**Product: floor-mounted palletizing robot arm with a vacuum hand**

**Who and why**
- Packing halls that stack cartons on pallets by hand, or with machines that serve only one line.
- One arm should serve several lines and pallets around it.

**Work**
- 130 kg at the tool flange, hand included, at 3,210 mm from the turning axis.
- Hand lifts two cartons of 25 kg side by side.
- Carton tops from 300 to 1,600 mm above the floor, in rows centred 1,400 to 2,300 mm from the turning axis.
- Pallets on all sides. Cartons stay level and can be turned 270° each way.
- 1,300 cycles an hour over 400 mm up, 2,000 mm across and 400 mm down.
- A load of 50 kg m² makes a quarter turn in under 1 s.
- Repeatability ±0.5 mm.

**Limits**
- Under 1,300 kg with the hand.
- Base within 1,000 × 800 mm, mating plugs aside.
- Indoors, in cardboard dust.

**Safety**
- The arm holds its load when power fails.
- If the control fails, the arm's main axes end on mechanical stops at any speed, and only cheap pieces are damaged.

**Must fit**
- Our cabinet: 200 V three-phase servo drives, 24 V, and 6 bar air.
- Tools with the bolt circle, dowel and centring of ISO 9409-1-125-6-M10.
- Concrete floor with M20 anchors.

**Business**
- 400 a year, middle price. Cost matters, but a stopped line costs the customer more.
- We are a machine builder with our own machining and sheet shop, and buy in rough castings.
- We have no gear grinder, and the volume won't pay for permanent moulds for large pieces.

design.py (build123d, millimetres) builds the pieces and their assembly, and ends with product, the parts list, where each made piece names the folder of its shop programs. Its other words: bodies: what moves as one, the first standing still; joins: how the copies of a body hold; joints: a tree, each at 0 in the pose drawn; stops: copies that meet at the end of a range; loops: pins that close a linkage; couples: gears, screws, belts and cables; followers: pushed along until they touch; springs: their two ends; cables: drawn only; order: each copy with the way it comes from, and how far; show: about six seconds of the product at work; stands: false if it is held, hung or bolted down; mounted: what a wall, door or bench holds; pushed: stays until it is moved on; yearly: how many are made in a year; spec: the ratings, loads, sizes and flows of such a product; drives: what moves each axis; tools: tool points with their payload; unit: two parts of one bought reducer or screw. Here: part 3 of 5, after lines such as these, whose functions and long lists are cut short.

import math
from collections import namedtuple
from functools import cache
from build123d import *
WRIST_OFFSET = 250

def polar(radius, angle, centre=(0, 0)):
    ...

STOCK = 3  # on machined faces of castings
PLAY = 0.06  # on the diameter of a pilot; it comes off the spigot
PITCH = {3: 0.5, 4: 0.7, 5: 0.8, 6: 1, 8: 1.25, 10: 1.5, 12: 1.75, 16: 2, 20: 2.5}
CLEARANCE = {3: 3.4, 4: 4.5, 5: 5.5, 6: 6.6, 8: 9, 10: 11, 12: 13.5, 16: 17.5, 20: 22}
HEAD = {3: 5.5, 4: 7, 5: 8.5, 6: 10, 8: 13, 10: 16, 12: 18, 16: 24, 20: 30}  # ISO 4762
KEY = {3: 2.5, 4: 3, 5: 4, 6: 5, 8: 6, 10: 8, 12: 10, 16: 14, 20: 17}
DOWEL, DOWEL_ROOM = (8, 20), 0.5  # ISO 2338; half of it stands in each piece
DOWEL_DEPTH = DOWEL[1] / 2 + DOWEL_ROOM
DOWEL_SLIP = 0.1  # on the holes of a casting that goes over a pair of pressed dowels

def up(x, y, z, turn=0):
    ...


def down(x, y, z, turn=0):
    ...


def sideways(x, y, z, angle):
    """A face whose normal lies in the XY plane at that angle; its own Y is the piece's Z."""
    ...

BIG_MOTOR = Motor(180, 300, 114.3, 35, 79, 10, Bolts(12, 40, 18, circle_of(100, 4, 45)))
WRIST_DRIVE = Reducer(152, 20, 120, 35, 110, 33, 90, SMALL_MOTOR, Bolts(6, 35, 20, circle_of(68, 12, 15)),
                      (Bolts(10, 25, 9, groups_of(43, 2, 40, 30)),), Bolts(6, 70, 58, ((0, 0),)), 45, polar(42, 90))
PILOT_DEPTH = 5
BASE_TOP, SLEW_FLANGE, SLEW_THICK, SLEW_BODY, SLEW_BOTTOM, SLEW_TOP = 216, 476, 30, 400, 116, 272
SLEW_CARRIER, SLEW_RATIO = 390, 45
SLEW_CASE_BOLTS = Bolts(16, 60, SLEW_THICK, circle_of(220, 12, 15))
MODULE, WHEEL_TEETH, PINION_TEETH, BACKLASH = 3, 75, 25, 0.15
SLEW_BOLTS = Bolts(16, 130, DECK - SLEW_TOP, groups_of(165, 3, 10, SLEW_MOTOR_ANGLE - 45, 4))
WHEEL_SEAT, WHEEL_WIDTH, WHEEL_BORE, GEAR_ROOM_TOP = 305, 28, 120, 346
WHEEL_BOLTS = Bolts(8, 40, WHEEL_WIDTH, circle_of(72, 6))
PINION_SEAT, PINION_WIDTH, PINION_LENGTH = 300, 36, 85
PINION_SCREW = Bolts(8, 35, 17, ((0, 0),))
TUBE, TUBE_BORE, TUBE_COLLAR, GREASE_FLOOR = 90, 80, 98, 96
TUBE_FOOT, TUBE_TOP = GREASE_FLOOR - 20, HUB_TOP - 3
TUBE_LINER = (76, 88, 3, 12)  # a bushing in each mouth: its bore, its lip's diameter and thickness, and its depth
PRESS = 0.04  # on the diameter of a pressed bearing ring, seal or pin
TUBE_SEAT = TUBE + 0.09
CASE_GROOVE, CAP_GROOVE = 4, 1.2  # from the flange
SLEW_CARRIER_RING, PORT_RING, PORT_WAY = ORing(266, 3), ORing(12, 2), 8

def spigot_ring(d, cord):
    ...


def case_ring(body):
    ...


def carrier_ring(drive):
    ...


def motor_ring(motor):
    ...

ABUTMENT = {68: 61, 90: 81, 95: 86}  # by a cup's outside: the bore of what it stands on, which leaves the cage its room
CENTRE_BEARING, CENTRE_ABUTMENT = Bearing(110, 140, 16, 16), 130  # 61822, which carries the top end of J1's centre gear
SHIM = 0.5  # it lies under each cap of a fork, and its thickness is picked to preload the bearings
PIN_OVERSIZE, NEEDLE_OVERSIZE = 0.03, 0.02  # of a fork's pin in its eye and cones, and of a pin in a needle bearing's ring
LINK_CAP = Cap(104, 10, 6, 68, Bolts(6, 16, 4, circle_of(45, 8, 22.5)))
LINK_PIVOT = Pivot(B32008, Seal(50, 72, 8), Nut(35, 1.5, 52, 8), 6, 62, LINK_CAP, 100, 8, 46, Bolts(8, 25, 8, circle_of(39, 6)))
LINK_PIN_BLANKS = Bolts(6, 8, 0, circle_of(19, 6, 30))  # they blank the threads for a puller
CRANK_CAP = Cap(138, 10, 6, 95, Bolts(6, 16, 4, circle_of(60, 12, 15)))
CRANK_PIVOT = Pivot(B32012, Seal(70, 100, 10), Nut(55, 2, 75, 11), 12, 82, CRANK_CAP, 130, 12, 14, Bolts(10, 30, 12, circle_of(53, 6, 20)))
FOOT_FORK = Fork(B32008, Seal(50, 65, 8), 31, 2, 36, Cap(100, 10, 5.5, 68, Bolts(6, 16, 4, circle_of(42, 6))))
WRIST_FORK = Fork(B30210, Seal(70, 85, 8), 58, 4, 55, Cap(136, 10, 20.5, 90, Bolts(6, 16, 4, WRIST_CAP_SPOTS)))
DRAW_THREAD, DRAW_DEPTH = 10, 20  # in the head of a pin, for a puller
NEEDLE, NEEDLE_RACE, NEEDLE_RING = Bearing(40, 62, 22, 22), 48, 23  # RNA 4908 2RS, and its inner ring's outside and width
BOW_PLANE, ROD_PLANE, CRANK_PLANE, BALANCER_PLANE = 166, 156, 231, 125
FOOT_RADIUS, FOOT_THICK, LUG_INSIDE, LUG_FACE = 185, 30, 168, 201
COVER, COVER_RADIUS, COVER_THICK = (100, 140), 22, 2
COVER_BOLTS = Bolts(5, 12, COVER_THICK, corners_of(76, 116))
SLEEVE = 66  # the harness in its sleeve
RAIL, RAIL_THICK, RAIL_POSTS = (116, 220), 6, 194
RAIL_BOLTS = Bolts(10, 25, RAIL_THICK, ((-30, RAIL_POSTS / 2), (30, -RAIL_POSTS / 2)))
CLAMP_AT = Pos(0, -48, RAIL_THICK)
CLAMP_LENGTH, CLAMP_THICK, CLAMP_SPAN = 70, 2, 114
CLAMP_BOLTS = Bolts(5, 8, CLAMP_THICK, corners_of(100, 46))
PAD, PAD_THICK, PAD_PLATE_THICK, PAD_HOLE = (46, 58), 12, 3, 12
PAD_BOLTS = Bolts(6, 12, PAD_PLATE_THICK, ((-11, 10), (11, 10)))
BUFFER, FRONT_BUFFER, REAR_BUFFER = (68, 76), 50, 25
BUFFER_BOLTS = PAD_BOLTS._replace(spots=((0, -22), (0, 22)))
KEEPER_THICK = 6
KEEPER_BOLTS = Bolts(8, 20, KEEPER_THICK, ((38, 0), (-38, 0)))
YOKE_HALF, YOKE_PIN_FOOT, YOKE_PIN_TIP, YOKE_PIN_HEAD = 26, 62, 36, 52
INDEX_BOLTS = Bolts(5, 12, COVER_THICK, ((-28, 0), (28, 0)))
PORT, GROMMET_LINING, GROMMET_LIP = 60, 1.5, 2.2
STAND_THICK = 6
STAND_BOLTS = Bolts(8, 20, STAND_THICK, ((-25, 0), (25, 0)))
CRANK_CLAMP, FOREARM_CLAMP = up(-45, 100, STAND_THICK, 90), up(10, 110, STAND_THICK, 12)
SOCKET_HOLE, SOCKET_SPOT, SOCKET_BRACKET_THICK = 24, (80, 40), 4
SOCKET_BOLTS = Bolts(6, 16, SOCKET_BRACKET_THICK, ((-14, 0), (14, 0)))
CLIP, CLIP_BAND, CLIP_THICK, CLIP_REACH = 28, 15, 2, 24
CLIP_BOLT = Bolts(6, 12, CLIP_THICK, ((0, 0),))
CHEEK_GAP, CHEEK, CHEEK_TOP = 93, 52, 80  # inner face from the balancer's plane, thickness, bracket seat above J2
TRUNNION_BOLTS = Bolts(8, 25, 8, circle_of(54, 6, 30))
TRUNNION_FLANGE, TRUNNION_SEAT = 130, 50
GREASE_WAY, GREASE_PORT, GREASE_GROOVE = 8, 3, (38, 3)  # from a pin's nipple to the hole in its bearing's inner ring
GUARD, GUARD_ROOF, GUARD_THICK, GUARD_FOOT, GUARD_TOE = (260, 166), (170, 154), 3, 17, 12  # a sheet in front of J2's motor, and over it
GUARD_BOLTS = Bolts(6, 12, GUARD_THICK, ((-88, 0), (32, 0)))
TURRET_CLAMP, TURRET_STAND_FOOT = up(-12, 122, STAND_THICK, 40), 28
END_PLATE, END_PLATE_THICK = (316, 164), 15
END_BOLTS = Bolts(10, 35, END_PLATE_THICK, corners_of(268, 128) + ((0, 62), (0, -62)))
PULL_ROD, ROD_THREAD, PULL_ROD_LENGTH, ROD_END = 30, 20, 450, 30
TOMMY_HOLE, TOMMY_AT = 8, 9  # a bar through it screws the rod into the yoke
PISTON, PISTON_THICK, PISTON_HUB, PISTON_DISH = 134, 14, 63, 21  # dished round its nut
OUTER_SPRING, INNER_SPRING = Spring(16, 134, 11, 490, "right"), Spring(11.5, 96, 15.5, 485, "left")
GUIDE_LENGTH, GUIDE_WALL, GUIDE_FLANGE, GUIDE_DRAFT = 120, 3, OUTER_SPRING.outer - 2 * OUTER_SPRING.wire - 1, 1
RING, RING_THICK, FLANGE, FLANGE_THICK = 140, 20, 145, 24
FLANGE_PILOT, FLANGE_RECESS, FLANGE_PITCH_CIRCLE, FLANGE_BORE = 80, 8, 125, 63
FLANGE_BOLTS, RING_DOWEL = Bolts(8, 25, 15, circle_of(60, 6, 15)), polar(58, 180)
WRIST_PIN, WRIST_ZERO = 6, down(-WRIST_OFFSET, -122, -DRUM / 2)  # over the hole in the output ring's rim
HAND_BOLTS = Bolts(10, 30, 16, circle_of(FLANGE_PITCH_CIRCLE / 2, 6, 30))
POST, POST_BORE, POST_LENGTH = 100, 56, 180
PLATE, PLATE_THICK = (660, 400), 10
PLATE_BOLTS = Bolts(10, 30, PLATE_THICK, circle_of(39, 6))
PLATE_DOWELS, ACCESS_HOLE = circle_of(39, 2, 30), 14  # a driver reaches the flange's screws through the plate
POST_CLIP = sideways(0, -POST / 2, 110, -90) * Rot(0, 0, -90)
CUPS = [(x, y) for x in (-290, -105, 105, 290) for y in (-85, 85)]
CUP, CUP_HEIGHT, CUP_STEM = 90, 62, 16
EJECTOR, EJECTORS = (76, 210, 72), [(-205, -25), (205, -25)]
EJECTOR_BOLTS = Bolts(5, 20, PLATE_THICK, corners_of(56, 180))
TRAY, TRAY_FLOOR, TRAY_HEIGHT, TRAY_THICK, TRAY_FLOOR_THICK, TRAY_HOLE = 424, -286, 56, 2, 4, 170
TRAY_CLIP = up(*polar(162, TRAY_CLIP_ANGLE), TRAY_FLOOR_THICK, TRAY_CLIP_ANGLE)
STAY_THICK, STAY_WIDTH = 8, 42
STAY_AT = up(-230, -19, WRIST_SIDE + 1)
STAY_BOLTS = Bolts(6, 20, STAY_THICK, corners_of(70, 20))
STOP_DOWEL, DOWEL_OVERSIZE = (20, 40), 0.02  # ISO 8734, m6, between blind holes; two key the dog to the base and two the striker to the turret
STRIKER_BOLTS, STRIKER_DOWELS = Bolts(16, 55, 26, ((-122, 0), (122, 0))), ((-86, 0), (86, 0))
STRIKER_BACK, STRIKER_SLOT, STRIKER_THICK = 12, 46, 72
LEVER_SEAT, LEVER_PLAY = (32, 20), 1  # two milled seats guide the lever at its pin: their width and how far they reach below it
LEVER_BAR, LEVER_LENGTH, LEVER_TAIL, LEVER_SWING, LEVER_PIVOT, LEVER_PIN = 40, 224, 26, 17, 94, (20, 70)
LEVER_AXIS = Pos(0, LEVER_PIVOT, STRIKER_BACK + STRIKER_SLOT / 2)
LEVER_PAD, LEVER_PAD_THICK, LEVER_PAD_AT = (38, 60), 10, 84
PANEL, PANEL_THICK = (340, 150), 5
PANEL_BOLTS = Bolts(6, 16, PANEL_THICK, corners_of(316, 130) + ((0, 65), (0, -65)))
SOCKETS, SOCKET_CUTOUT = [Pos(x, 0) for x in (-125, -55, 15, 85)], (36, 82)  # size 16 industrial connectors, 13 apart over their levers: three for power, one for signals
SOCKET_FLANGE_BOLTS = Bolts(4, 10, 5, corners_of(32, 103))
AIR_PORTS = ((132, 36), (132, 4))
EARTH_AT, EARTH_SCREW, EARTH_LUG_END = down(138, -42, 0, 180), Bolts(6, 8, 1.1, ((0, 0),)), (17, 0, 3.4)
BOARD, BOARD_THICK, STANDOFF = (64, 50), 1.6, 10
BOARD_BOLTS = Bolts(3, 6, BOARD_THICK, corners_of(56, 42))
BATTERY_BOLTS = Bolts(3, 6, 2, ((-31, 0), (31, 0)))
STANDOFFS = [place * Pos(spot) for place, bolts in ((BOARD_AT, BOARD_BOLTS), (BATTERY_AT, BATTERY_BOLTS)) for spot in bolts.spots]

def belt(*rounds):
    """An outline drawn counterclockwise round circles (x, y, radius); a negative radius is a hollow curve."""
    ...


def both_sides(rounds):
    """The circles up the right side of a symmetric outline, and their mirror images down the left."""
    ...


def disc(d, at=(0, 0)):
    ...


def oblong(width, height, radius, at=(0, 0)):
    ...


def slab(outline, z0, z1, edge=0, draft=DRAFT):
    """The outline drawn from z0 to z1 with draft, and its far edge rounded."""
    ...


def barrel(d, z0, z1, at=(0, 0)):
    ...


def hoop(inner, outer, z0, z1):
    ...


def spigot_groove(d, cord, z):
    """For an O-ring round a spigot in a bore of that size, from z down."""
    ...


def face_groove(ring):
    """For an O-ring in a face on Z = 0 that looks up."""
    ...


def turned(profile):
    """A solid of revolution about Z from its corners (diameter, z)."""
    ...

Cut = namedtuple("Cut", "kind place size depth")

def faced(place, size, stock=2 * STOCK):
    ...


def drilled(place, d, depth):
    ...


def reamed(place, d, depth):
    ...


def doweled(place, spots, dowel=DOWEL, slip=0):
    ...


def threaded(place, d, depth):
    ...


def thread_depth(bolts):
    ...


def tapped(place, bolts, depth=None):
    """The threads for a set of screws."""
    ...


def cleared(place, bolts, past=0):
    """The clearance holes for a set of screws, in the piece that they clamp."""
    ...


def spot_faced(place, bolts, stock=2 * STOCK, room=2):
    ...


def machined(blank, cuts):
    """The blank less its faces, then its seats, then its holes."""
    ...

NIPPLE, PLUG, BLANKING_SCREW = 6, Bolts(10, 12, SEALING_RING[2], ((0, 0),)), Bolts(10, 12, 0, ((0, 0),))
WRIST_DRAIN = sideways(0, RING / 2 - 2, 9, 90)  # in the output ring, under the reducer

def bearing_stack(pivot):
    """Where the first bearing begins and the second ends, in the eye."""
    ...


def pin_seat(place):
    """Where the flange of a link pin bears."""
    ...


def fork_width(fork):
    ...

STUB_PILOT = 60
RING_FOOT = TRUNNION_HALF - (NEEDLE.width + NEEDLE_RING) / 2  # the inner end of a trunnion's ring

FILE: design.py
def lever_room():
    """A funnel whose flanks lie on the swung lever's pads, with a flared mouth for the lever to bend round."""
    flare = 12
    mouth, neck = [polar(LEVER_BAR / 2 + LEVER_PAD_THICK + flare, LEVER_SWING, polar(along, LEVER_SWING - 90, (0, LEVER_PIVOT))) for along in (LEVER_PAD_AT + LEVER_PAD[1] / 2, 10)]
    outline, middle = belt(*both_sides([(120, -46, 5), (*mouth, -flare), (*neck, -flare), (26, 150, 5)])), LEVER_AXIS.position.Z
    seat, raw = oblong(LEVER_SEAT[0], 100, 8, (0, LEVER_PIVOT - LEVER_SEAT[1] + 50)), (LEVER_BAR + LEVER_PLAY) / 2 - STOCK
    with BuildPart() as room:
        for side in (1, -1):
            add(slab(outline, middle, middle + side * STRIKER_SLOT / 2, 3, 0))
            add(slab(seat, middle + side * STRIKER_SLOT, middle + side * raw, 1.5, 0), mode=Mode.SUBTRACT)
    return room.part


@cache
def striker_casting():
    with BuildPart() as striker:
        add(slab(oblong(290, 50, 20), -STOCK, STRIKER_BOLTS.grip + STOCK, 3))
        add(slab(belt(*both_sides([(84, -11, 14), (38, LEVER_PIVOT + 18, 12)])), -STOCK, STRIKER_THICK, 5))
        add(lever_room(), mode=Mode.SUBTRACT)
    return striker.part


def striker_cuts():
    back = down(0, 0, 0)
    return (faced(down(0, 50, 0), (340, 210, 32)) + doweled(back, STRIKER_DOWELS, STOP_DOWEL, DOWEL_SLIP) + spot_faced(Pos(), STRIKER_BOLTS) + cleared(Pos(), STRIKER_BOLTS, 1)
            + reamed(down(0, LEVER_PIVOT, 0), LEVER_PIN[0], STRIKER_THICK + 1)
            + faced(sideways(0, LEVER_PIVOT - LEVER_SEAT[1] - 2, LEVER_AXIS.position.Z, 90), (LEVER_SEAT[0] + 22, LEVER_BAR + LEVER_PLAY, 10), 56))


def make_striker():
    return machined(striker_casting(), striker_cuts())


# ================================================================ turned pieces: corners (diameter, z), and the holes that follow
def ring_profile(inner, outer, z0, z1, edge=0.5):
    return [(inner + 2 * edge, z0), (outer - 2 * edge, z0), (outer, z0 + edge), (outer, z1 - edge), (outer - 2 * edge, z1), (inner + 2 * edge, z1), (inner, z1 - edge), (inner, z0 + edge)]


def journal_profile(pivot):
    first, last = bearing_stack(pivot)
    seal, bore, thread, end = pivot.seal.shaft - PLAY, pivot.bearing.bore, pivot.nut.thread, last + pivot.nut.width + 1
    return [(seal, -pivot.reach), (seal, first - 0.6), (seal - 1.2, first), (bore, first), (bore, last - 6), (bore - 2, last - 5), (thread, last - 5), (thread, end - 1.5), (thread - 3, end), (0, end)]


def flange_profile(pivot):
    low = -pivot.reach - pivot.flange_thick
    return [(pivot.flange - 2, low), (pivot.flange, low + 1), (pivot.flange, -pivot.reach - 0.5), (pivot.flange - 1, -pivot.reach)]


def link_pin_profile():
    return [(0, -LINK_PIVOT.reach - LINK_PIVOT.flange_thick), *flange_profile(LINK_PIVOT), *journal_profile(LINK_PIVOT)]


LINK_PIN_BACK = pin_seat(Pos()) * Pos(0, 0, LINK_PIVOT.flange_thick)


def link_pin_cuts():
    return cleared(pin_seat(Pos()), LINK_PIVOT.pin_bolts, 1) + tapped(LINK_PIN_BACK, LINK_PIN_BLANKS) + threaded(LINK_PIN_BACK, 8, 14)


def make_link_pin():
    return machined(turned(link_pin_profile()), link_pin_cuts())


STUB_FLANGE = up(0, 0, -CRANK_PIVOT.reach - CRANK_PIVOT.flange_thick)


def crank_pin_profile():
    low, pilot = STUB_FLANGE.position.Z, STUB_PILOT - PLAY
    return [(0, low - 6), (pilot - 2, low - 6), (pilot, low - 5), (pilot, low), *flange_profile(CRANK_PIVOT), *journal_profile(CRANK_PIVOT)]


def crank_pin_cuts():
    return cleared(STUB_FLANGE, CRANK_PIVOT.pin_bolts, 1)


def make_crank_pin():
    return machined(turned(crank_pin_profile()), crank_pin_cuts())


def cap_profile(cap):
    """A hollow spigot centres the cap; in a fork it presses the bearing's cup through a shim."""
    spigot, hollow, end = cap.bore - PLAY, ABUTMENT[cap.bore], -cap.spigot
    return [(0, 1), (hollow, 1), (hollow, end), (spigot - 1.6, end), (spigot, end + 0.8), (spigot, 0), (cap.d, 0), (cap.d, cap.thick - 0.6), (cap.d - 1.2, cap.thick), (0, cap.thick)]


def cap_ring(cap):
    return spigot_ring(cap.bore, 2)


def cap_blank(cap):
    return turned(cap_profile(cap)) - spigot_groove(cap.bore, cap_ring(cap).cord, -CAP_GROOVE)


def cap_cuts(cap):
    return spot_faced(Pos(), cap.bolts, cap.thick - cap.bolts.grip + 1, 1) + cleared(Pos(), cap.bolts, 1)


def make_link_cap():
    return machined(cap_blank(LINK_CAP), cap_cuts(LINK_CAP))


def make_crank_cap():
    return machined(cap_blank(CRANK_CAP), cap_cuts(CRANK_CAP))


def make_bracket_cap():
    return machined(cap_blank(FOOT_FORK.cap), cap_cuts(FOOT_FORK.cap))


def make_wrist_cap():
    return machined(cap_blank(WRIST_FORK.cap), cap_cuts(WRIST_FORK.cap))


def cup_back(fork):
    return fork_width(fork) - fork.cap.spigot - SHIM


def fork_pin_profile(fork):
    """Chilled, it slides into the eye as far as its collar, on which one seal runs."""
    d, land, end = fork.bearing.bore + PIN_OVERSIZE, fork.seal.shaft, cup_back(fork)
    shoulder = end - fork.bearing.width
    return [(0, -end), (d - 2, -end), (d, 1 - end), (d, fork.half_eye), (land - 1.2, fork.half_eye), (land, fork.half_eye + 0.6), (land, shoulder - 0.6), (land - 1.2, shoulder), (d, shoulder),
            (d, end - 1), (d - 2, end), (0, end)]


def fork_pin_cuts(fork):
    return threaded(up(0, 0, cup_back(fork)), DRAW_THREAD, DRAW_DEPTH)


def fork_sleeve_profile(fork):
    """The sleeve between the eye and the other bearing, on which the other seal runs."""
    return ring_profile(fork.bearing.bore + 0.1, fork.seal.shaft, fork.half_eye, cup_back(fork) - fork.bearing.width, 0.6)


def make_bracket_pin():
    return machined(turned(fork_pin_profile(FOOT_FORK)), fork_pin_cuts(FOOT_FORK))


def make_wrist_pin():
    return machined(turned(fork_pin_profile(WRIST_FORK)), fork_pin_cuts(WRIST_FORK))


def make_bracket_sleeve():
    return turned(fork_sleeve_profile(FOOT_FORK))


def make_wrist_sleeve():
    return turned(fork_sleeve_profile(WRIST_FORK))


NEEDLE_SEAT, NEEDLE_NECK = NEEDLE.bore + NEEDLE_OVERSIZE, NEEDLE_RACE - 1
TRUNNION_SHOULDER = RING_FOOT + NEEDLE_RING - CHEEK_GAP - CHEEK


def grease_groove(z):
    d, width = GREASE_GROOVE
    return hoop(d, NEEDLE.bore + 1, z - width / 2, z + width / 2)


def grease_port(z):
    return drilled(sideways(GREASE_GROOVE[0] / 2, 0, z, 0), GREASE_PORT, GREASE_GROOVE[0] / 2 - 2)


def trunnion_profile():
    seat, end, top = TRUNNION_SEAT - PLAY, TRUNNION_SHOULDER - NEEDLE_RING + 1, TRUNNION_BOLTS.grip + 9
    return [(0, top - 7), (GREASE_WAY, top - 7), (GREASE_WAY, end), (NEEDLE_SEAT - 2, end), (NEEDLE_SEAT, end + 1), (NEEDLE_SEAT, TRUNNION_SHOULDER), (NEEDLE_NECK, TRUNNION_SHOULDER),
            (seat, TRUNNION_SHOULDER + 1.5), (seat, 0), (TRUNNION_FLANGE, 0), (TRUNNION_FLANGE, top - 1), (TRUNNION_FLANGE - 2, top), (48, top), (44, top + 4), (0, top + 4)]


TRUNNION_NIPPLE, TRUNNION_GROOVE = up(0, 0, TRUNNION_BOLTS.grip + 13), TRUNNION_SHOULDER - NEEDLE_RING / 2


def trunnion_cuts():
    return spot_faced(Pos(), TRUNNION_BOLTS, 10) + cleared(Pos(), TRUNNION_BOLTS, 1) + threaded(TRUNNION_NIPPLE, NIPPLE, 14) + grease_port(TRUNNION_GROOVE)


def make_trunnion():
    return machined(turned(trunnion_profile()) - grease_groove(TRUNNION_GROOVE), trunnion_cuts())


YOKE_PIN_TOP, YOKE_PIN_GROOVE = up(0, 0, LUG_FACE - YOKE_PIN_FOOT), BALANCER_PLANE - YOKE_PIN_FOOT


def lever_pin_profile():
    """Pressed into both cheeks of the striker."""
    d, length = LEVER_PIN[0] + PRESS, LEVER_PIN[1]
    return [(0, 0), (d - 2, 0), (d, 1), (d, length - 1), (d - 2, length), (0, length)]


def make_lever_pin():
    return turned(lever_pin_profile())


def yoke_pin_profile():
    """A tip in the foot, a seat and a shoulder for the bearing's inner ring, and a head in the lug, whose bore lets the ring through."""
    tip, head, top = YOKE_PIN_TIP - PLAY / 2, YOKE_PIN_HEAD - PLAY / 2, YOKE_PIN_TOP.position.Z
    first, last = [YOKE_PIN_GROOVE + side * NEEDLE_RING / 2 for side in (-1, 1)]
    return [(0, 0), (tip - 2, 0), (tip, 1), (tip, first - 4), (NEEDLE_SEAT - 2, first - 4), (NEEDLE_SEAT, first - 2), (NEEDLE_SEAT, last), (NEEDLE_NECK, last), (NEEDLE_NECK, last + 3),
            (head - 2, last + 3), (head, last + 4), (head, top - 1), (head - 2, top), (0, top)]


def yoke_pin_cuts():
    """The nipple's thread also takes the puller."""
    way = drilled(YOKE_PIN_TOP, DRAW_THREAD - PITCH[DRAW_THREAD], LUG_FACE - BALANCER_PLANE + GREASE_PORT)
    return way + threaded(YOKE_PIN_TOP, DRAW_THREAD, DRAW_DEPTH) + grease_port(YOKE_PIN_GROOVE)


def make_yoke_pin():
    return machined(turned(yoke_pin_profile()) - grease_groove(YOKE_PIN_GROOVE), yoke_pin_cuts())


PISTON_NUT, ROD_RELIEF = 20, 5


def pull_rod_profile():
    """Z = 0 is the shoulder on the yoke; the piston sits on the far one."""
    rod, end = PULL_ROD - 0.05, PULL_ROD_LENGTH + PISTON_THICK + PISTON_NUT + 1
    return [(0, -ROD_END), (ROD_THREAD - 4, -ROD_END), (ROD_THREAD, 2 - ROD_END), (ROD_THREAD, -ROD_RELIEF), (ROD_THREAD - 4, -ROD_RELIEF), (ROD_THREAD - 4, 0), (rod - 2, 0), (rod, 1), (rod, PULL_ROD_LENGTH - 1), (rod - 2, PULL_ROD_LENGTH),
            (ROD_THREAD, PULL_ROD_LENGTH), (ROD_THREAD, end - 2), (ROD_THREAD - 4, end), (0, end)]


def pull_rod_cuts():
    return drilled(sideways(PULL_ROD / 2, 0, TOMMY_AT, 0), TOMMY_HOLE, PULL_ROD + 1)


def make_pull_rod():
    return machined(turned(pull_rod_profile()), pull_rod_cuts())


def piston_profile():
    """Z = 0 is the rod's shoulder. The hub centres the guide, and the springs' seat lies round the nut."""
    hole, recess, back = ROD_THREAD + 0.5, PISTON_HUB - 17, PISTON_DISH + PISTON_THICK
    return [(hole, 0), (PISTON_HUB - 3, 0), (PISTON_HUB, 1.5), (PISTON_HUB, PISTON_DISH), (PISTON - 2, PISTON_DISH), (PISTON, PISTON_DISH + 1), (PISTON, back - 1), (PISTON - 2, back),
            (recess + 2, back), (recess, back - 1), (recess, PISTON_THICK), (hole, PISTON_THICK)]


def make_piston():
    return turned(piston_profile())


def make_spring_guide():
    """Z = 0 is its seat; the web in its tip runs on the rod."""
    root, hole, web = INNER_SPRING.outer - 2 * INNER_SPRING.wire - 1, PULL_ROD + 1, GUIDE_LENGTH - GUIDE_WALL
    with BuildPart() as guide:
        add(slab(disc(GUIDE_FLANGE), 0, GUIDE_WALL, draft=GUIDE_DRAFT))
        add(slab(disc(root), GUIDE_WALL, GUIDE_LENGTH, 5, GUIDE_DRAFT))
        add([slab(disc(root - 2 * GUIDE_WALL), 0, web, 2, GUIDE_DRAFT), slab(disc(hole + 0.2), GUIDE_LENGTH, web, draft=1)], mode=Mode.SUBTRACT)
    return guide.part


def cable_tube_profile():
    """Pressed into the base's grease floor; the turret's seal runs on its top end."""
    low, top, seat = TUBE_FOOT, TUBE_TOP, TUBE_SEAT
    return [(TUBE_BORE + 3, low), (seat - 2, low), (seat, low + 1.5), (seat, GREASE_FLOOR), (TUBE_COLLAR, GREASE_FLOOR), (TUBE_COLLAR, GREASE_FLOOR + 6), (TUBE, GREASE_FLOOR + 6),
            (TUBE, top - 3), (TUBE - 2, top), (TUBE_BORE + 3, top), (TUBE_BORE, top - 1.5), (TUBE_BORE, low + 1.5)]


def make_cable_tube():
    return turned(cable_tube_profile())


def gear_outline(teeth):
    """Involute teeth at 20 degrees, the first on +X."""
    pitch = MODULE * teeth / 2
    base, tip, root = pitch * math.cos(math.radians(20)), pitch + MODULE, pitch - 1.25 * MODULE

    def half(r):
        roll = math.acos(min(base / r, 1))
        return math.degrees((math.pi * MODULE / 2 - BACKLASH) / (2 * pitch) + math.tan(math.radians(20)) - math.radians(20) - math.tan(roll) + roll)

    start = max(base, root + 0.9)
    radii, foot, edges = (start, (start + tip) / 2, tip), half(start) + math.degrees(0.55 / root), []
    for k in range(teeth):
        middle = 360 * k / teeth
        rising, falling = [polar(r, middle - half(r)) for r in radii], [polar(r, middle + half(r)) for r in radii[::-1]]
        edges += [Edge.make_line(polar(root, middle - foot), rising[0]), Edge.make_three_point_arc(*rising), Edge.make_line(rising[-1], falling[0]), Edge.make_three_point_arc(*falling),
                  Edge.make_line(falling[-1], polar(root, middle + foot)), Edge.make_line(polar(root, middle + foot), polar(root, middle + 360 / teeth - foot))]
    return Face(Wire(edges))


# The flanks of wheel and pinion are hobbed and case-hardened; the shop has no gear grinder to finish them
def slew_wheel_cuts():
    return cleared(Pos(), WHEEL_BOLTS, 1)


def make_slew_wheel():
    with BuildPart() as wheel:
        extrude(gear_outline(WHEEL_TEETH), WHEEL_WIDTH, dir=(0, 0, 1))
        add(barrel(WHEEL_BORE, 0, WHEEL_WIDTH), mode=Mode.SUBTRACT)
    return machined(wheel.part, slew_wheel_cuts())


PINION_HUB, KEY_HEIGHT = 56, 3.3  # DIN 6885


def make_slew_pinion():
    with BuildPart() as pinion:
        extrude(gear_outline(PINION_TEETH), PINION_WIDTH, dir=(0, 0, 1))
        add(barrel(PINION_HUB, 0, PINION_LENGTH))
        add(keyed_shaft(BIG_MOTOR, 0, PINION_LENGTH, 0, PINION_LENGTH, 0), mode=Mode.SUBTRACT)
    return pinion.part


def pinion_washer_profile():
    hole = CLEARANCE[PINION_SCREW.d]
    return [(hole, -6), (47, -6), (48, -5.5), (48, -0.5), (47, 0), (hole, 0)]


def make_pinion_washer():
    return turned(pinion_washer_profile())


def output_ring_profile():
    """Z = 0 is the J4 carrier's face."""
    pilot, recess = FLANGE_BORE - PLAY, WRIST_DRIVE.carrier
    return [(0, 0), (recess, 0), (recess, 0.8 - PILOT_DEPTH), (recess + 1.6, -PILOT_DEPTH), (RING - 2, -PILOT_DEPTH), (RING, 1 - PILOT_DEPTH), (RING, RING_THICK - 1), (RING - 2, RING_THICK),
            (pilot, RING_THICK), (pilot, RING_THICK + 4), (pilot - 2, RING_THICK + 5), (0, RING_THICK + 5)]

def output_ring_cuts():
    face, bolts = up(0, 0, RING_THICK), WRIST_DRIVE.link_bolts[0]
    drain = (drilled(down(*WRIST_DRIVE.port, 0), PORT_WAY, WRIST_DRAIN.position.Z) + [Cut("spot", WRIST_DRAIN, 17, STOCK)]
             + drilled(WRIST_DRAIN, PLUG.d - PITCH[PLUG.d], WRIST_DRAIN.position.Y - WRIST_DRIVE.port[1] + 5) + tapped(WRIST_DRAIN, PLUG))
    return (spot_faced(Pos(), bolts, RING_THICK - bolts.grip + 1) + cleared(Pos(), bolts, 1) + tapped(face, FLANGE_BOLTS) + doweled(face, [RING_DOWEL])
            + reamed(sideways(0, -RING / 2, 8, -90), WRIST_PIN, 8) + drain)


def make_output_ring():
    return machined(turned(output_ring_profile()), output_ring_cuts())


FLANGE_DOWEL, DOWEL_AT = (10, 20), Pos(FLANGE_PITCH_CIRCLE / 2, 0)


def tool_flange_profile():
    """Z = 0 is the face for the hand."""
    back = -FLANGE_THICK
    return [(FLANGE_BORE + 2, back), (FLANGE - 2, back), (FLANGE, back + 1), (FLANGE, -1), (FLANGE - 2, 0), (FLANGE_PILOT + 2, 0), (FLANGE_PILOT, -1), (FLANGE_PILOT, -FLANGE_RECESS),
            (FLANGE_BORE, -FLANGE_RECESS), (FLANGE_BORE, back + 1)]


def tool_flange_cuts():
    back = up(0, 0, -FLANGE_THICK)
    return (spot_faced(back, FLANGE_BOLTS, 10) + cleared(back, FLANGE_BOLTS, 1) + tapped(Pos(), HAND_BOLTS) + reamed(DOWEL_AT, FLANGE_DOWEL[0], DOWEL_DEPTH)
            + reamed(Pos(RING_DOWEL), DOWEL[0], FLANGE_THICK + 1))


def make_tool_flange():
    return machined(turned(tool_flange_profile()), tool_flange_cuts())


def hand_post_profile():
    pilot, flange = FLANGE_PILOT - PLAY, HAND_BOLTS.grip
    return [(POST_BORE, -6), (pilot - 1.6, -6), (pilot, -5.2), (pilot, 0), (FLANGE - 2, 0), (FLANGE, 1), (FLANGE, flange - 1), (FLANGE - 2, flange), (POST, flange), (POST, POST_LENGTH - 1),
            (POST - 2, POST_LENGTH), (POST_BORE, POST_LENGTH)]


def hand_post_cuts():
    end = up(0, 0, POST_LENGTH)
    return (cleared(Pos(), HAND_BOLTS, 1) + tapped(end, PLATE_BOLTS) + doweled(end, PLATE_DOWELS) + drilled(DOWEL_AT * Rot(180, 0, 0), FLANGE_DOWEL[0] + 0.1, DOWEL_DEPTH)
            + tapped(POST_CLIP, CLIP_BOLT))


def make_hand_post():
    return machined(turned(hand_post_profile()), hand_post_cuts())


# ================================================================ pieces of sheet and plate
def plate(outline, thick, holes):
    """A flat piece on Z = 0 with round holes (x, y, diameter) and windows."""
    with BuildPart() as sheet:
        extrude(outline, thick, dir=(0, 0, 1))
        add([slab(hole if isinstance(hole, Face) else disc(hole[2], hole[:2]), -1, thick + 1, draft=0) for hole in holes], mode=Mode.SUBTRACT)
    return sheet.part


def holes_for(bolts, place=Pos(), thread=False):
    return [(*tuple((place * Pos(spot)).position)[:2], bolts.d if thread else CLEARANCE[bolts.d]) for spot in bolts.spots]


def make_cover():
    return plate(oblong(*COVER, COVER_RADIUS), COVER_THICK, holes_for(COVER_BOLTS))


STANDOFF_HOLE = 4.2


def standoff_holes():
    return [(place.position.X, place.position.Y, STANDOFF_HOLE) for place in STANDOFFS]


def make_battery_cover():
    return plate(oblong(*COVER, COVER_RADIUS), COVER_THICK, holes_for(COVER_BOLTS) + standoff_holes())


def stop_lever_cuts():
    return drilled(up(0, 0, LEVER_BAR / 2), LEVER_PIN[0] + 0.5, LEVER_BAR + 1)


def make_stop_lever():
    """A length of square bar, whose origin is the pin."""
    with BuildPart() as lever:
        with BuildSketch(Plane.XZ.offset(-LEVER_TAIL)):
            Rectangle(LEVER_BAR, LEVER_BAR)
        extrude(amount=LEVER_TAIL + LEVER_LENGTH)
    return machined(lever.part, stop_lever_cuts())


def block(size, thick, cuts=()):
    """A length of rectangular bar, standing on Z = 0."""
    with BuildPart() as bar:
        with BuildSketch():
            Rectangle(*size)
        extrude(amount=thick)
    return machined(bar.part, cuts)


def make_lever_pad():
    return block(LEVER_PAD, LEVER_PAD_THICK)


def buffer_cuts(thick):
    return [cut for spot in BUFFER_BOLTS.spots for cut in drilled(up(*spot, thick), PAD_HOLE, thick + 1)]


def make_front_buffer():
    return block(BUFFER, FRONT_BUFFER, buffer_cuts(FRONT_BUFFER))


def make_rear_buffer():
    return block(BUFFER, REAR_BUFFER, buffer_cuts(REAR_BUFFER))


def make_buffer_plate():
    return plate(oblong(*BUFFER, 2), PAD_PLATE_THICK, holes_for(BUFFER_BOLTS))


def make_harness_rail():
    return plate(oblong(*RAIL, 6), RAIL_THICK, holes_for(RAIL_BOLTS) + holes_for(CLAMP_BOLTS, CLAMP_AT, True))


def make_keeper_plate():
    return plate(belt((38, 0, 11), (0, 0, 31), (-38, 0, 11), (0, 0, 31)), KEEPER_THICK, holes_for(KEEPER_BOLTS) + [(0, 0, 18)])


def make_index_plate():
    return plate(belt((-34, 4, 5), (-24, -42, 4), (24, -42, 4), (34, 4, 5)), COVER_THICK, holes_for(INDEX_BOLTS))


def make_end_plate():
    return plate(oblong(*END_PLATE, 26), END_PLATE_THICK, holes_for(END_BOLTS))


def make_pad_plate():
    return plate(oblong(*PAD, 4), PAD_PLATE_THICK, holes_for(PAD_BOLTS))


def pad_holes():
    """The screws' heads lie well below the pad's face."""
    return [(*spot, PAD_HOLE) for spot in PAD_BOLTS.spots]


def make_stop_pad():
    return plate(oblong(*PAD, 4), PAD_THICK, pad_holes())


def make_crank_stand():
    outline = belt((-32, 0, 14), (32, 0, 14), (30, 70, -34), (-16, 156, 8), (-74, 156, 8), (-74, 44, 8))
    return plate(outline, STAND_THICK, holes_for(STAND_BOLTS) + holes_for(CLAMP_BOLTS, CRANK_CLAMP, True))


def make_forearm_stand():
    top_right, top_left, _, low_right = [(x, y, 12) for x, y, _ in holes_for(CLAMP_BOLTS, FOREARM_CLAMP)]
    outline = belt((-32, 0, 14), (38, 0, 14), low_right, top_right, top_left)
    return plate(outline, STAND_THICK, holes_for(STAND_BOLTS) + holes_for(CLAMP_BOLTS, FOREARM_CLAMP, True))


def angle_bracket(leg, leg_holes, width, foot, foot_length, thick, foot_holes):
    """A foot on Z = 0 and a leg whose inner face stands at Y = -foot, bent at a radius of one thickness. The leg is drawn from outside."""
    with BuildPart() as bracket:
        add(plate(Pos(0, (foot_length - foot + thick) / 2) * Face.make_rect(width, foot_length + foot - thick), thick, foot_holes))
        add(Pos(0, -foot, 0) * Rot(90, 0, 0) * plate(leg, thick, leg_holes))
        revolve(Pos(0, thick - foot, thick / 2) * (Plane.XZ * Face.make_rect(width, thick)), Axis((0, thick - foot, 2 * thick), (-1, 0, 0)), 90)
    return bracket.part


def leg_outline(width, thick, *corners):
    """The leg of an angle bracket: square at the bend, with round corners (x, y) above it."""
    with BuildSketch() as leg:
        Polygon((-width / 2, 2 * thick), (width / 2, 2 * thick), *corners, align=None)
        fillet(leg.vertices().filter_by_position(Axis.Y, 2 * thick + 1, 1000), 6)
    return leg.face()


TURRET_STAND_WIDTH, TURRET_STAND_TOE = 84, 16
SOCKET_BRACKET_WIDTH, SOCKET_BRACKET_FOOT, SOCKET_BRACKET_TOE = 48, 20, 10


def turret_stand_leg():
    return leg_outline(TURRET_STAND_WIDTH, STAND_THICK, (42, 40), (66, 130), (12, 196), (-90, 114), (-42, 40)), holes_for(CLAMP_BOLTS, TURRET_CLAMP, True)


def make_turret_stand():
    return angle_bracket(*turret_stand_leg(), TURRET_STAND_WIDTH, TURRET_STAND_FOOT, TURRET_STAND_TOE, STAND_THICK, holes_for(STAND_BOLTS))


def socket_bracket_leg():
    half, (x, y) = SOCKET_BRACKET_WIDTH / 2, SOCKET_SPOT
    return leg_outline(SOCKET_BRACKET_WIDTH, SOCKET_BRACKET_THICK, (half, y - 22), (x + 22, y - 22), (x + 22, y + 22), (-half, y + 22)), [(x, y, SOCKET_HOLE + 0.4)]


def make_socket_bracket():
    return angle_bracket(*socket_bracket_leg(), SOCKET_BRACKET_WIDTH, SOCKET_BRACKET_FOOT, SOCKET_BRACKET_TOE, SOCKET_BRACKET_THICK, holes_for(SOCKET_BOLTS))


def motor_guard_leg():
    width, height = GUARD
    return Pos(0, height / 2 + GUARD_THICK) * Face.make_rect(width, height - 2 * GUARD_THICK), []


def make_motor_guard():
    """An angle bracket whose upper edge is bent back over the motor."""
    (width, height), (reach, span), t = GUARD, GUARD_ROOF, GUARD_THICK
    axis = up(width / 2, t - GUARD_FOOT, height - span / 2)
    with BuildPart() as guard:
        add(angle_bracket(*motor_guard_leg(), width, GUARD_FOOT, GUARD_TOE, t, holes_for(GUARD_BOLTS)))
        revolve(axis * Pos(0, -1.5 * t) * (Plane.YZ * Face.make_rect(t, span)), Axis(axis.position, (0, 0, 1)), 90)
        extrude(axis * Pos(1.5 * t, 0) * (Plane.XZ * Face.make_rect(t, span)), reach, dir=(0, 1, 0))
    return guard.part


CLAMP_INSIDE, CLAMP_CROWN = SLEEVE - 2, 24


def make_harness_clamp():
    """A strap that squeezes the padded sleeve, with a foot on each side."""
    t, side, top = CLAMP_THICK, CLAMP_INSIDE / 2, CLAMP_INSIDE
    with BuildPart() as clamp:
        with BuildSketch(Plane.XZ) as section:
            Polygon((-CLAMP_SPAN / 2, 0), (-side, 0), (-side, top), (side, top), (side, 0), (CLAMP_SPAN / 2, 0), (CLAMP_SPAN / 2, t), (side + t, t), (side + t, top + t),
                    (-side - t, top + t), (-side - t, t), (-CLAMP_SPAN / 2, t), align=None)
            for x, y, radius in ((side, 0, 2 * t), (side + t, t, t), (side, top, CLAMP_CROWN), (side + t, top + t, CLAMP_CROWN + t)):
                fillet([v for v in section.vertices() if abs(abs(v.X) - x) + abs(v.Y - y) < 0.01], radius)
        extrude(amount=CLAMP_LENGTH / 2, both=True)
        add([barrel(d, -1, t + 1, (x, y)) for x, y, d in holes_for(CLAMP_BOLTS)], mode=Mode.SUBTRACT)
    return clamp.part


AIR_UNION = 16


def panel_threads():
    return [hole for place in SOCKETS for hole in holes_for(SOCKET_FLANGE_BOLTS, place, True)] + holes_for(EARTH_SCREW, EARTH_AT, True)


def make_connector_panel():
    windows = [place * oblong(*SOCKET_CUTOUT, 3) for place in SOCKETS]
    return plate(oblong(*PANEL, 8), PANEL_THICK, holes_for(PANEL_BOLTS) + windows + panel_threads() + [(*spot, AIR_UNION + 0.4) for spot in AIR_PORTS])


def plate_dowel_holes():
    """The plate is drawn from above and the post from below, so its Y runs the other way."""
    return [(x, -y, DOWEL[0]) for x, y in PLATE_DOWELS]


def make_hand_plate():
    ejectors = [hole for spot in EJECTORS for hole in holes_for(EJECTOR_BOLTS, Pos(spot))]
    access = [(*spot, ACCESS_HOLE) for spot in HAND_BOLTS.spots]
    return plate(oblong(*PLATE, 4), PLATE_THICK, holes_for(PLATE_BOLTS) + plate_dowel_holes() + access + ejectors + [(*spot, CUP_STEM + 0.5) for spot in CUPS])


def make_tray_floor():
    return plate(disc(TRAY), TRAY_FLOOR_THICK, [(0, 0, TRAY_HOLE)] + holes_for(CLIP_BOLT, TRAY_CLIP, True))


TRAY_SEAM = 0.4  # degrees left open for the weld


def make_tray_rim():
    with BuildPart() as rim:
        with BuildSketch(Plane.XZ):
            with Locations(((TRAY - TRAY_THICK) / 2, TRAY_HEIGHT / 2)):
                Rectangle(TRAY_THICK, TRAY_HEIGHT)
        revolve(axis=Axis.Z, revolution_arc=360 - TRAY_SEAM)
    return rim.part


def make_tray_stay():
    """Screwed to the wrist's side, and welded into the corner of the tray's floor and rim."""
    x, y, z = STAY_AT.position
    foot, heel = TRAY_FLOOR + TRAY_FLOOR_THICK - y, -WRIST_OFFSET - x - math.sqrt((TRAY / 2 - TRAY_THICK) ** 2 - (z + STAY_THICK) ** 2)
    with BuildSketch() as outline:
        Polygon((46, 21), (-97, 21), (heel, -200), (heel, foot), (heel + STAY_WIDTH, foot), (heel + STAY_WIDTH, -204), (-71, -21), (46, -21), align=None)
        fillet(outline.vertices().filter_by_position(Axis.Y, foot + 1, 100), 3)
    return plate(outline.face(), STAY_THICK, holes_for(STAY_BOLTS))


def make_battery_board():
    """The board that shares the backup battery among the four encoders."""
    return plate(oblong(*BOARD, 2), BOARD_THICK, [(*spot, 3.2) for spot in BOARD_BOLTS.spots])


# ================================================================ bought pieces
def hexagon(across, z0, z1):
    return slab(Face(Wire.make_polygon([polar(across / math.sqrt(3), 60 * k) for k in range(6)])), z0, z1, draft=0)


@cache
def make_screw(d, length):
    """ISO 4762."""
    with BuildPart() as screw:
        add(turned([(0, -length), (d - 1.2, -length), (d, 0.6 - length), (d, 0), (HEAD[d], 0), (HEAD[d], 0.9 * d), (HEAD[d] - 0.2 * d, d), (0, d)]))
        add(hexagon(KEY[d], 0.45 * d, d), mode=Mode.SUBTRACT)
    return screw.part


def make_nut(thread, across, height):
    return hexagon(across, 0, height) - barrel(thread, 0, height)


def make_piston_nut():
    """DIN 980, with its locking cone."""
    return make_nut(ROD_THREAD, 30, 15) + turned([(ROD_THREAD, 15), (29, 15), (25, PISTON_NUT), (ROD_THREAD, PISTON_NUT)])


def make_o_ring(ring):
    with BuildPart() as torus:
        Torus((ring.bore + ring.cord) / 2, ring.cord / 2)
    return torus.part


def make_shim(cap):
    return hoop(ABUTMENT[cap.bore], cap.bore - 0.1, 0, SHIM)


def make_dowel(d, length):
    """ISO 2338, or ISO 8734 where it is hardened."""
    edge = d / 10
    return turned([(0, 0), (d - 2 * edge, 0), (d, edge), (d, length - edge), (d - 2 * edge, length), (0, length)])


CLIP_EYE = (CLIP_REACH, 0, CLIP / 2 + CLIP_THICK)


def make_cable_clip():
    with BuildPart() as clip:
        add(Pos(CLIP_EYE) * Rot(90, 0, 0) * hoop(CLIP, CLIP + 2 * CLIP_THICK, -CLIP_BAND / 2, CLIP_BAND / 2))
        add(plate(oblong(CLIP_REACH + 7, CLIP_BAND - 2, 3, ((CLIP_REACH - 9) / 2, 0)), CLIP_THICK, holes_for(CLIP_BOLT)))
    return clip.part


def make_tube_liner():
    """Z = 0 is the tube's mouth."""
    bore, lip, thick, depth = TUBE_LINER
    return turned([(bore, -depth), (TUBE_BORE + 0.08, -depth), (TUBE_BORE + 0.08, 0), (lip, 0), (lip, thick), (bore + 2 * thick, thick), (bore, 0)])


def make_grommet(hole, wall):
    """The wall reaches from Z = 0 down."""
    bore, flange = hole - 2 * GROMMET_LINING, hole + 7
    return turned([(bore + 3, GROMMET_LIP), (flange, GROMMET_LIP), (flange, 0), (hole, 0), (hole, -wall), (flange, -wall), (flange, -wall - GROMMET_LIP), (bore + 3, -wall - GROMMET_LIP),
                   (bore, -wall - 0.5), (bore, 0.5)])


def make_earth_lug():
    """A crimped ring terminal, DIN 46234 6-10; its wire leaves along X."""
    end, _, height = EARTH_LUG_END
    with BuildPart() as lug:
        add(plate(belt((0, 0, 5.5), (8, 0, 3)), EARTH_SCREW.grip, [(0, 0, 6.5)]))
        add(Pos(0, 0, height) * Rot(0, 90, 0) * hoop(4.5, 6.7, 9, end))
    return lug.part


def make_ring(inner, outer, width):
    return turned(ring_profile(inner, outer, 0, width, 0.3))


def ball_track(b):
    """The diameters between which the balls run, and where their groove begins and ends."""
    return b.bore + 0.3 * (b.outer - b.bore), b.bore + 0.8 * (b.outer - b.bore), b.width / 4, 3 * b.width / 4


def make_ball_outer_ring(b):
    _, groove, low, high = ball_track(b)
    return make_ring(groove - 3, b.outer + PRESS / 2, b.width) - barrel(groove, low, high)


def make_ball_inner_ring(b):
    """With its balls and cage."""
    ring, groove, low, high = ball_track(b)
    return make_ring(b.bore, ring, b.width) + hoop(ring - 1, groove - 0.04, low + 0.02, high - 0.02)


def make_bearing_cup(b):
    """Its back lies on Z = 0."""
    race = b.bore + 0.6 * (b.outer - b.bore)
    return turned([(race, 0), (b.outer - 2, 0), (b.outer, 1), (b.outer, b.cup), (race + b.cup / 2, b.cup)])


def make_bearing_cone(b):
    """Inner ring, rollers and cage; its back lies on Z = width."""
    race, rib = b.bore + 0.6 * (b.outer - b.bore) - 0.06, b.bore + 0.3 * (b.outer - b.bore)
    return turned([(b.bore, 0), (rib - 2, 0), (rib - 2, 1.5), (race + 0.75, 1.5), (race + b.cup / 2, b.cup), (rib + 2, b.width - 2), (rib + 2, b.width), (b.bore + 2, b.width), (b.bore, b.width - 1)])


def make_shaft_seal(seal):
    shaft, outer, width = seal
    return turned([(shaft + 1, 0), (outer + 2 * PRESS, 0), (outer + 2 * PRESS, width), (outer - 3, width), (outer - 3, 2), (shaft + 5, 2), (shaft + 4, width - 1), (shaft + 1, width - 1), (shaft - PLAY, width - 2.5)])


def make_lock_nut(nut):
    with BuildPart() as ring:
        add(turned([(nut.thread, 0), (nut.outer - 7, 0), (nut.outer, 2), (nut.outer, nut.width), (nut.thread, nut.width)]))
        with Locations((0, 0, nut.width / 2)), PolarLocations(nut.outer / 2, 4):
            Box(4, 5, nut.width, mode=Mode.SUBTRACT)
    return ring.part


def keyed_shaft(motor, z0, z1, key0, key1, play):
    key = slab(Pos(motor.shaft / 4, 0) * Face.make_rect(motor.shaft / 2 + 2 * (KEY_HEIGHT - 10 * play), motor.key - play), key0, key1, draft=0)
    return barrel(motor.shaft - play, z0, z1) + key


def motor_stations(motor):
    """Where the stator ends and the brake ends; the shaft points to -Z."""
    return round(0.7 * motor.length), round(0.87 * motor.length)


def motor_plugs(motor):
    """The ends of the keyed plugs for power with brake, and for the encoder."""
    stator, brake = motor_stations(motor)
    return (motor.square / 2 + 34, 0, stator - 30), (0.27 * motor.square + 30, 0, (brake + motor.length) / 2)


def make_motor_stator(motor):
    stator, bore, journal = motor_stations(motor)[0], 0.56 * motor.square, motor.shaft + 10
    with BuildPart() as housing:
        add(plate(oblong(motor.square, motor.square, 12), motor.bolts.grip, holes_for(motor.bolts)))
        with BuildSketch():
            RegularPolygon(motor.square / 2 - 2, 8, major_radius=False, rotation=22.5)
        extrude(amount=stator)
        add(barrel(motor.spigot - PLAY, -4, 0))
        add(Pos(motor_plugs(motor)[0]) * Rot(0, -90, 0) * turned([(0, 0), (26, 0), (26, 10), (36, 12), (36, 28), (42, 28), (42, 40), (0, 40)]))
        add(turned([(0, -5), (journal, -5), (journal, 30), (bore, 30), (bore, stator - 20), (journal, stator - 20), (journal, stator), (0, stator)]), mode=Mode.SUBTRACT)
        add(Rot(180, 0, 0) * face_groove(motor_ring(motor)), mode=Mode.SUBTRACT)
    return housing.part


def make_motor_brake(motor):
    stator, brake = motor_stations(motor)
    outer, room = 0.8 * motor.square, 0.6 * motor.square
    return turned([(room, stator), (outer, stator), (outer, brake - 3), (outer - 6, brake), (20, brake), (20, stator + 12), (room, stator + 12)])


def make_motor_encoder(motor):
    brake, outer = motor_stations(motor)[1], 0.54 * motor.square
    with BuildPart() as encoder:
        add(turned([(outer - 8, brake), (outer, brake), (outer, motor.length - 4), (outer - 8, motor.length), (0, motor.length), (0, brake + 14), (outer - 8, brake + 14)]))
        add(Pos(motor_plugs(motor)[1]) * Rot(0, -90, 0) * turned([(0, 0), (14, 0), (14, 8), (20, 10), (20, 33), (0, 33)]))
    return encoder.part


def make_motor_rotor(motor):
    """Shaft with key, magnets, brake disc and code disc."""
    stator, brake = motor_stations(motor)
    pack, journal, disc_d, end = 0.56 * motor.square - 2, motor.shaft + 10 - PLAY, 0.56 * motor.square, -motor.shaft_length
    with BuildPart() as rotor:
        add(turned([(0, -5), (journal, -5), (journal, 30.1), (pack, 30.1), (pack, stator - 20.1), (journal, stator - 20.1), (journal, stator + 2), (disc_d, stator + 2), (disc_d, stator + 11),
                    (18, stator + 11), (18, brake + 8), (50, brake + 8), (50, brake + 11), (0, brake + 11)]))
        add(keyed_shaft(motor, end, -5, end + 4, -16, 0.02))
        add(barrel(shaft_thread(motor), end, end + 24), mode=Mode.SUBTRACT)
    return rotor.part


def shaft_thread(motor):
    return 8 if motor.shaft > 30 else 6


def make_reducer_case(drive):
    """Case with its ring of pins and the outer races of the main bearings."""
    body, bore, pins = drive.body - PLAY, drive.carrier, drive.carrier - 10
    with BuildPart() as case:
        add(turned([(bore, -drive.depth), (body - 2, -drive.depth), (body, 1 - drive.depth), (body, 0), (drive.flange, 0), (drive.flange, drive.thick), (bore, drive.thick),
                    (bore, drive.thick - 14), (pins, drive.thick - 14), (pins, 14 - drive.depth), (bore, 14 - drive.depth)]))
        add([barrel(d, -1, drive.thick + 1, (x, y)) for x, y, d in holes_for(drive.case_bolts)], mode=Mode.SUBTRACT)
        add(spigot_groove(drive.body, case_ring(drive.body).cord, -CASE_GROOVE), mode=Mode.SUBTRACT)
    return case.part


def input_teeth(drive):
    return drive.motor.shaft - 7, drive.draw_screw.grip + drive.motor.shaft_length - drive.back


def make_reducer_carrier(drive):
    """Output flange and hold flange, with the two cycloid discs, three crankshafts and their spur gears between them."""
    rim, waist, low, high = drive.carrier - PLAY, drive.carrier - 11, 13.9 - drive.depth, drive.thick - 13.9
    teeth, top = input_teeth(drive)
    hole, middle, cranks = drive.motor.shaft + 19, (low + high) / 2, drive.carrier / 4 + 4
    with BuildPart() as carrier:
        add(turned([(hole, -drive.depth), (rim, -drive.depth), (rim, low), (waist, low), (waist, middle - 1), (waist - 24, middle - 1), (waist - 24, middle + 1), (waist, middle + 1), (waist, high),
                    (rim, high), (rim, drive.out - 1), (rim - 2, drive.out), (hole, drive.out)]))
        add([barrel(2 * cranks - teeth - 1, top - 12, top - 2, polar(cranks, 120 * k)) & barrel(hole + 2, top - 12, top) for k in range(3)])
        add([barrel(bolts.d, drive.out - thread_depth(bolts), drive.out, spot) for bolts in drive.link_bolts for spot in bolts.spots], mode=Mode.SUBTRACT)
        add(Pos(0, 0, drive.out) * face_groove(carrier_ring(drive)), mode=Mode.SUBTRACT)
        add([barrel(PORT_WAY, -drive.depth, drive.out, drive.port), Pos(*drive.port, drive.out) * face_groove(PORT_RING)], mode=Mode.SUBTRACT)
    return carrier.part


def make_input_gear(drive):
    """Z = 0 is the motor's face, and the gear points to -Z."""
    motor, (teeth, top) = drive.motor, input_teeth(drive)
    end, hub = -top - drive.back, motor.shaft + 16
    with BuildPart() as gear:
        add(turned([(0, -8), (hub, -8), (hub, -motor.shaft_length - 6), (teeth, -motor.shaft_length - 12), (teeth, end), (0, end)]))
        add([keyed_shaft(motor, -motor.shaft_length, 0, -motor.shaft_length, 0, 0), barrel(CLEARANCE[drive.draw_screw.d], end, 0)], mode=Mode.SUBTRACT)
    return gear.part


SLEW_RACE = 350


def make_slew_case():
    body, top = SLEW_BODY - PLAY, BASE_TOP + SLEW_THICK
    with BuildPart() as case:
        add(turned([(SLEW_RACE, SLEW_BOTTOM), (body - 2, SLEW_BOTTOM), (body, SLEW_BOTTOM + 1), (body, BASE_TOP), (SLEW_FLANGE, BASE_TOP), (SLEW_FLANGE, top - 1), (SLEW_FLANGE - 2, top), (SLEW_RACE, top),
                    (SLEW_RACE, top - 36), (SLEW_RACE - 16, top - 36), (SLEW_RACE - 16, SLEW_BOTTOM + 30), (SLEW_RACE, SLEW_BOTTOM + 30)]))
        add([barrel(d, BASE_TOP - 1, top + 1, (x, y)) for x, y, d in holes_for(SLEW_CASE_BOLTS)], mode=Mode.SUBTRACT)
        add(spigot_groove(SLEW_BODY, case_ring(SLEW_BODY).cord, BASE_TOP - CASE_GROOVE), mode=Mode.SUBTRACT)
    return case.part


def make_slew_carrier():
    rim, top, waist, pilot = SLEW_RACE - PLAY, BASE_TOP + SLEW_THICK, SLEW_RACE - 17, SLEW_CARRIER - PLAY
    with BuildPart() as carrier:
        add(turned([(WHEEL_BORE + 20, SLEW_BOTTOM), (rim, SLEW_BOTTOM), (rim, SLEW_BOTTOM + 29.9), (waist, SLEW_BOTTOM + 29.9), (waist, top - 35.9), (rim, top - 35.9), (rim, top + 2), (pilot, top + 2),
                    (pilot, SLEW_TOP - 1), (pilot - 2, SLEW_TOP), (WHEEL_BORE, SLEW_TOP), (WHEEL_BORE, SLEW_TOP - 40), (WHEEL_BORE + 20, SLEW_TOP - 40)]))
        add([barrel(SLEW_BOLTS.d, SLEW_TOP - thread_depth(SLEW_BOLTS), SLEW_TOP, spot) for spot in SLEW_BOLTS.spots], mode=Mode.SUBTRACT)
        add(Pos(0, 0, SLEW_TOP) * face_groove(SLEW_CARRIER_RING), mode=Mode.SUBTRACT)
    return carrier.part


def make_centre_gear():
    """The hollow input gear of J1, with a flange for the wheel and a journal for its upper bearing."""
    hub, bore, journal, top = WHEEL_BORE - PLAY, TUBE + 10, CENTRE_BEARING.bore, GEAR_ROOM_TOP + CENTRE_BEARING.width
    with BuildPart() as gear:
        add(turned([(bore, SLEW_TOP - 66), (WHEEL_BORE + 19, SLEW_TOP - 66), (WHEEL_BORE + 19, SLEW_TOP - 40.1), (hub, SLEW_TOP - 40.1), (hub, SLEW_TOP + 0.1), (hub + 12, SLEW_TOP + 0.1), (hub + 12, WHEEL_SEAT - 16),
                    (164, WHEEL_SEAT - 16), (164, WHEEL_SEAT), (hub, WHEEL_SEAT), (hub, GEAR_ROOM_TOP - 1), (hub - 2, GEAR_ROOM_TOP), (journal, GEAR_ROOM_TOP), (journal, top - 1), (journal - 2, top), (bore, top)]))
        add([barrel(WHEEL_BOLTS.d, WHEEL_SEAT - 16, WHEEL_SEAT, spot) for spot in WHEEL_BOLTS.spots], mode=Mode.SUBTRACT)
    return gear.part


def fitted_length(spring):
    """The inner spring stands on the flanges of its guides."""
    return SPRING_LENGTH - (2 * GUIDE_WALL if spring is INNER_SPRING else 0)


def make_spring(spring):
    return hoop(spring.outer - 2 * spring.wire, spring.outer, 0, fitted_length(spring))


def make_outer_spring():
    return make_spring(OUTER_SPRING)


def make_inner_spring():
    return make_spring(INNER_SPRING)


def make_grease_nipple(thread=NIPPLE, across=9):
    """Cone head to DIN 71412."""
    return turned([(0, -5.5), (thread, -5.5), (thread, 0), (4.5, 0), (4.5, 6), (6.5, 8), (4.5, 10.5), (0, 10.5)]) + hexagon(across, 0, 3)


def make_forearm_socket():
    """A round connector with its mating plug, for the hand's signals."""
    return turned([(0, -92), (16, -92), (16, -70), (22, -68), (22, -16), (SOCKET_HOLE, -16), (SOCKET_HOLE, 0), (40, 0), (40, 5), (32, 5), (32, 20), (38, 20), (38, 48), (30, 50), (30, 76), (24, 78), (24, 100), (16, 104), (0, 104)])


def make_base_socket():
    """With the cheeks of its two locking levers."""
    with BuildPart() as socket:
        add(plate(oblong(45, 116, 4), SOCKET_FLANGE_BOLTS.grip, holes_for(SOCKET_FLANGE_BOLTS)))
        add([slab(oblong(43, 90, 5), 0, 28, 1, 0), slab(oblong(SOCKET_CUTOUT[0] - 2, SOCKET_CUTOUT[1] - 4, 3), 0, -18, draft=0)])
        add([slab(oblong(57, 26, 3, (0, y)), 10, 26, 1, 0) for y in (-30, 30)])
        add(slab(oblong(35, 80, 3), 29, 16, draft=0), mode=Mode.SUBTRACT)
    return socket.part


def make_air_union():
    return turned([(8, -24), (AIR_UNION, -24), (AIR_UNION, 0), (18, 0), (18, 16), (10, 16), (10, 4), (8, 4)]) + (hexagon(22, 0, 6) - barrel(12, 0, 6))


def make_standoff():
    """Self-clinching, M3; Z = 0 is the sheet's far face."""
    return turned([(3, 0), (STANDOFF_HOLE, 0), (STANDOFF_HOLE, STANDOFF + COVER_THICK), (3, STANDOFF + COVER_THICK)])


def make_battery():
    return plate(oblong(70, 30, 4), BATTERY_BOLTS.grip, holes_for(BATTERY_BOLTS)) + slab(oblong(53, 32, 3), 0, 17, 4, 0)
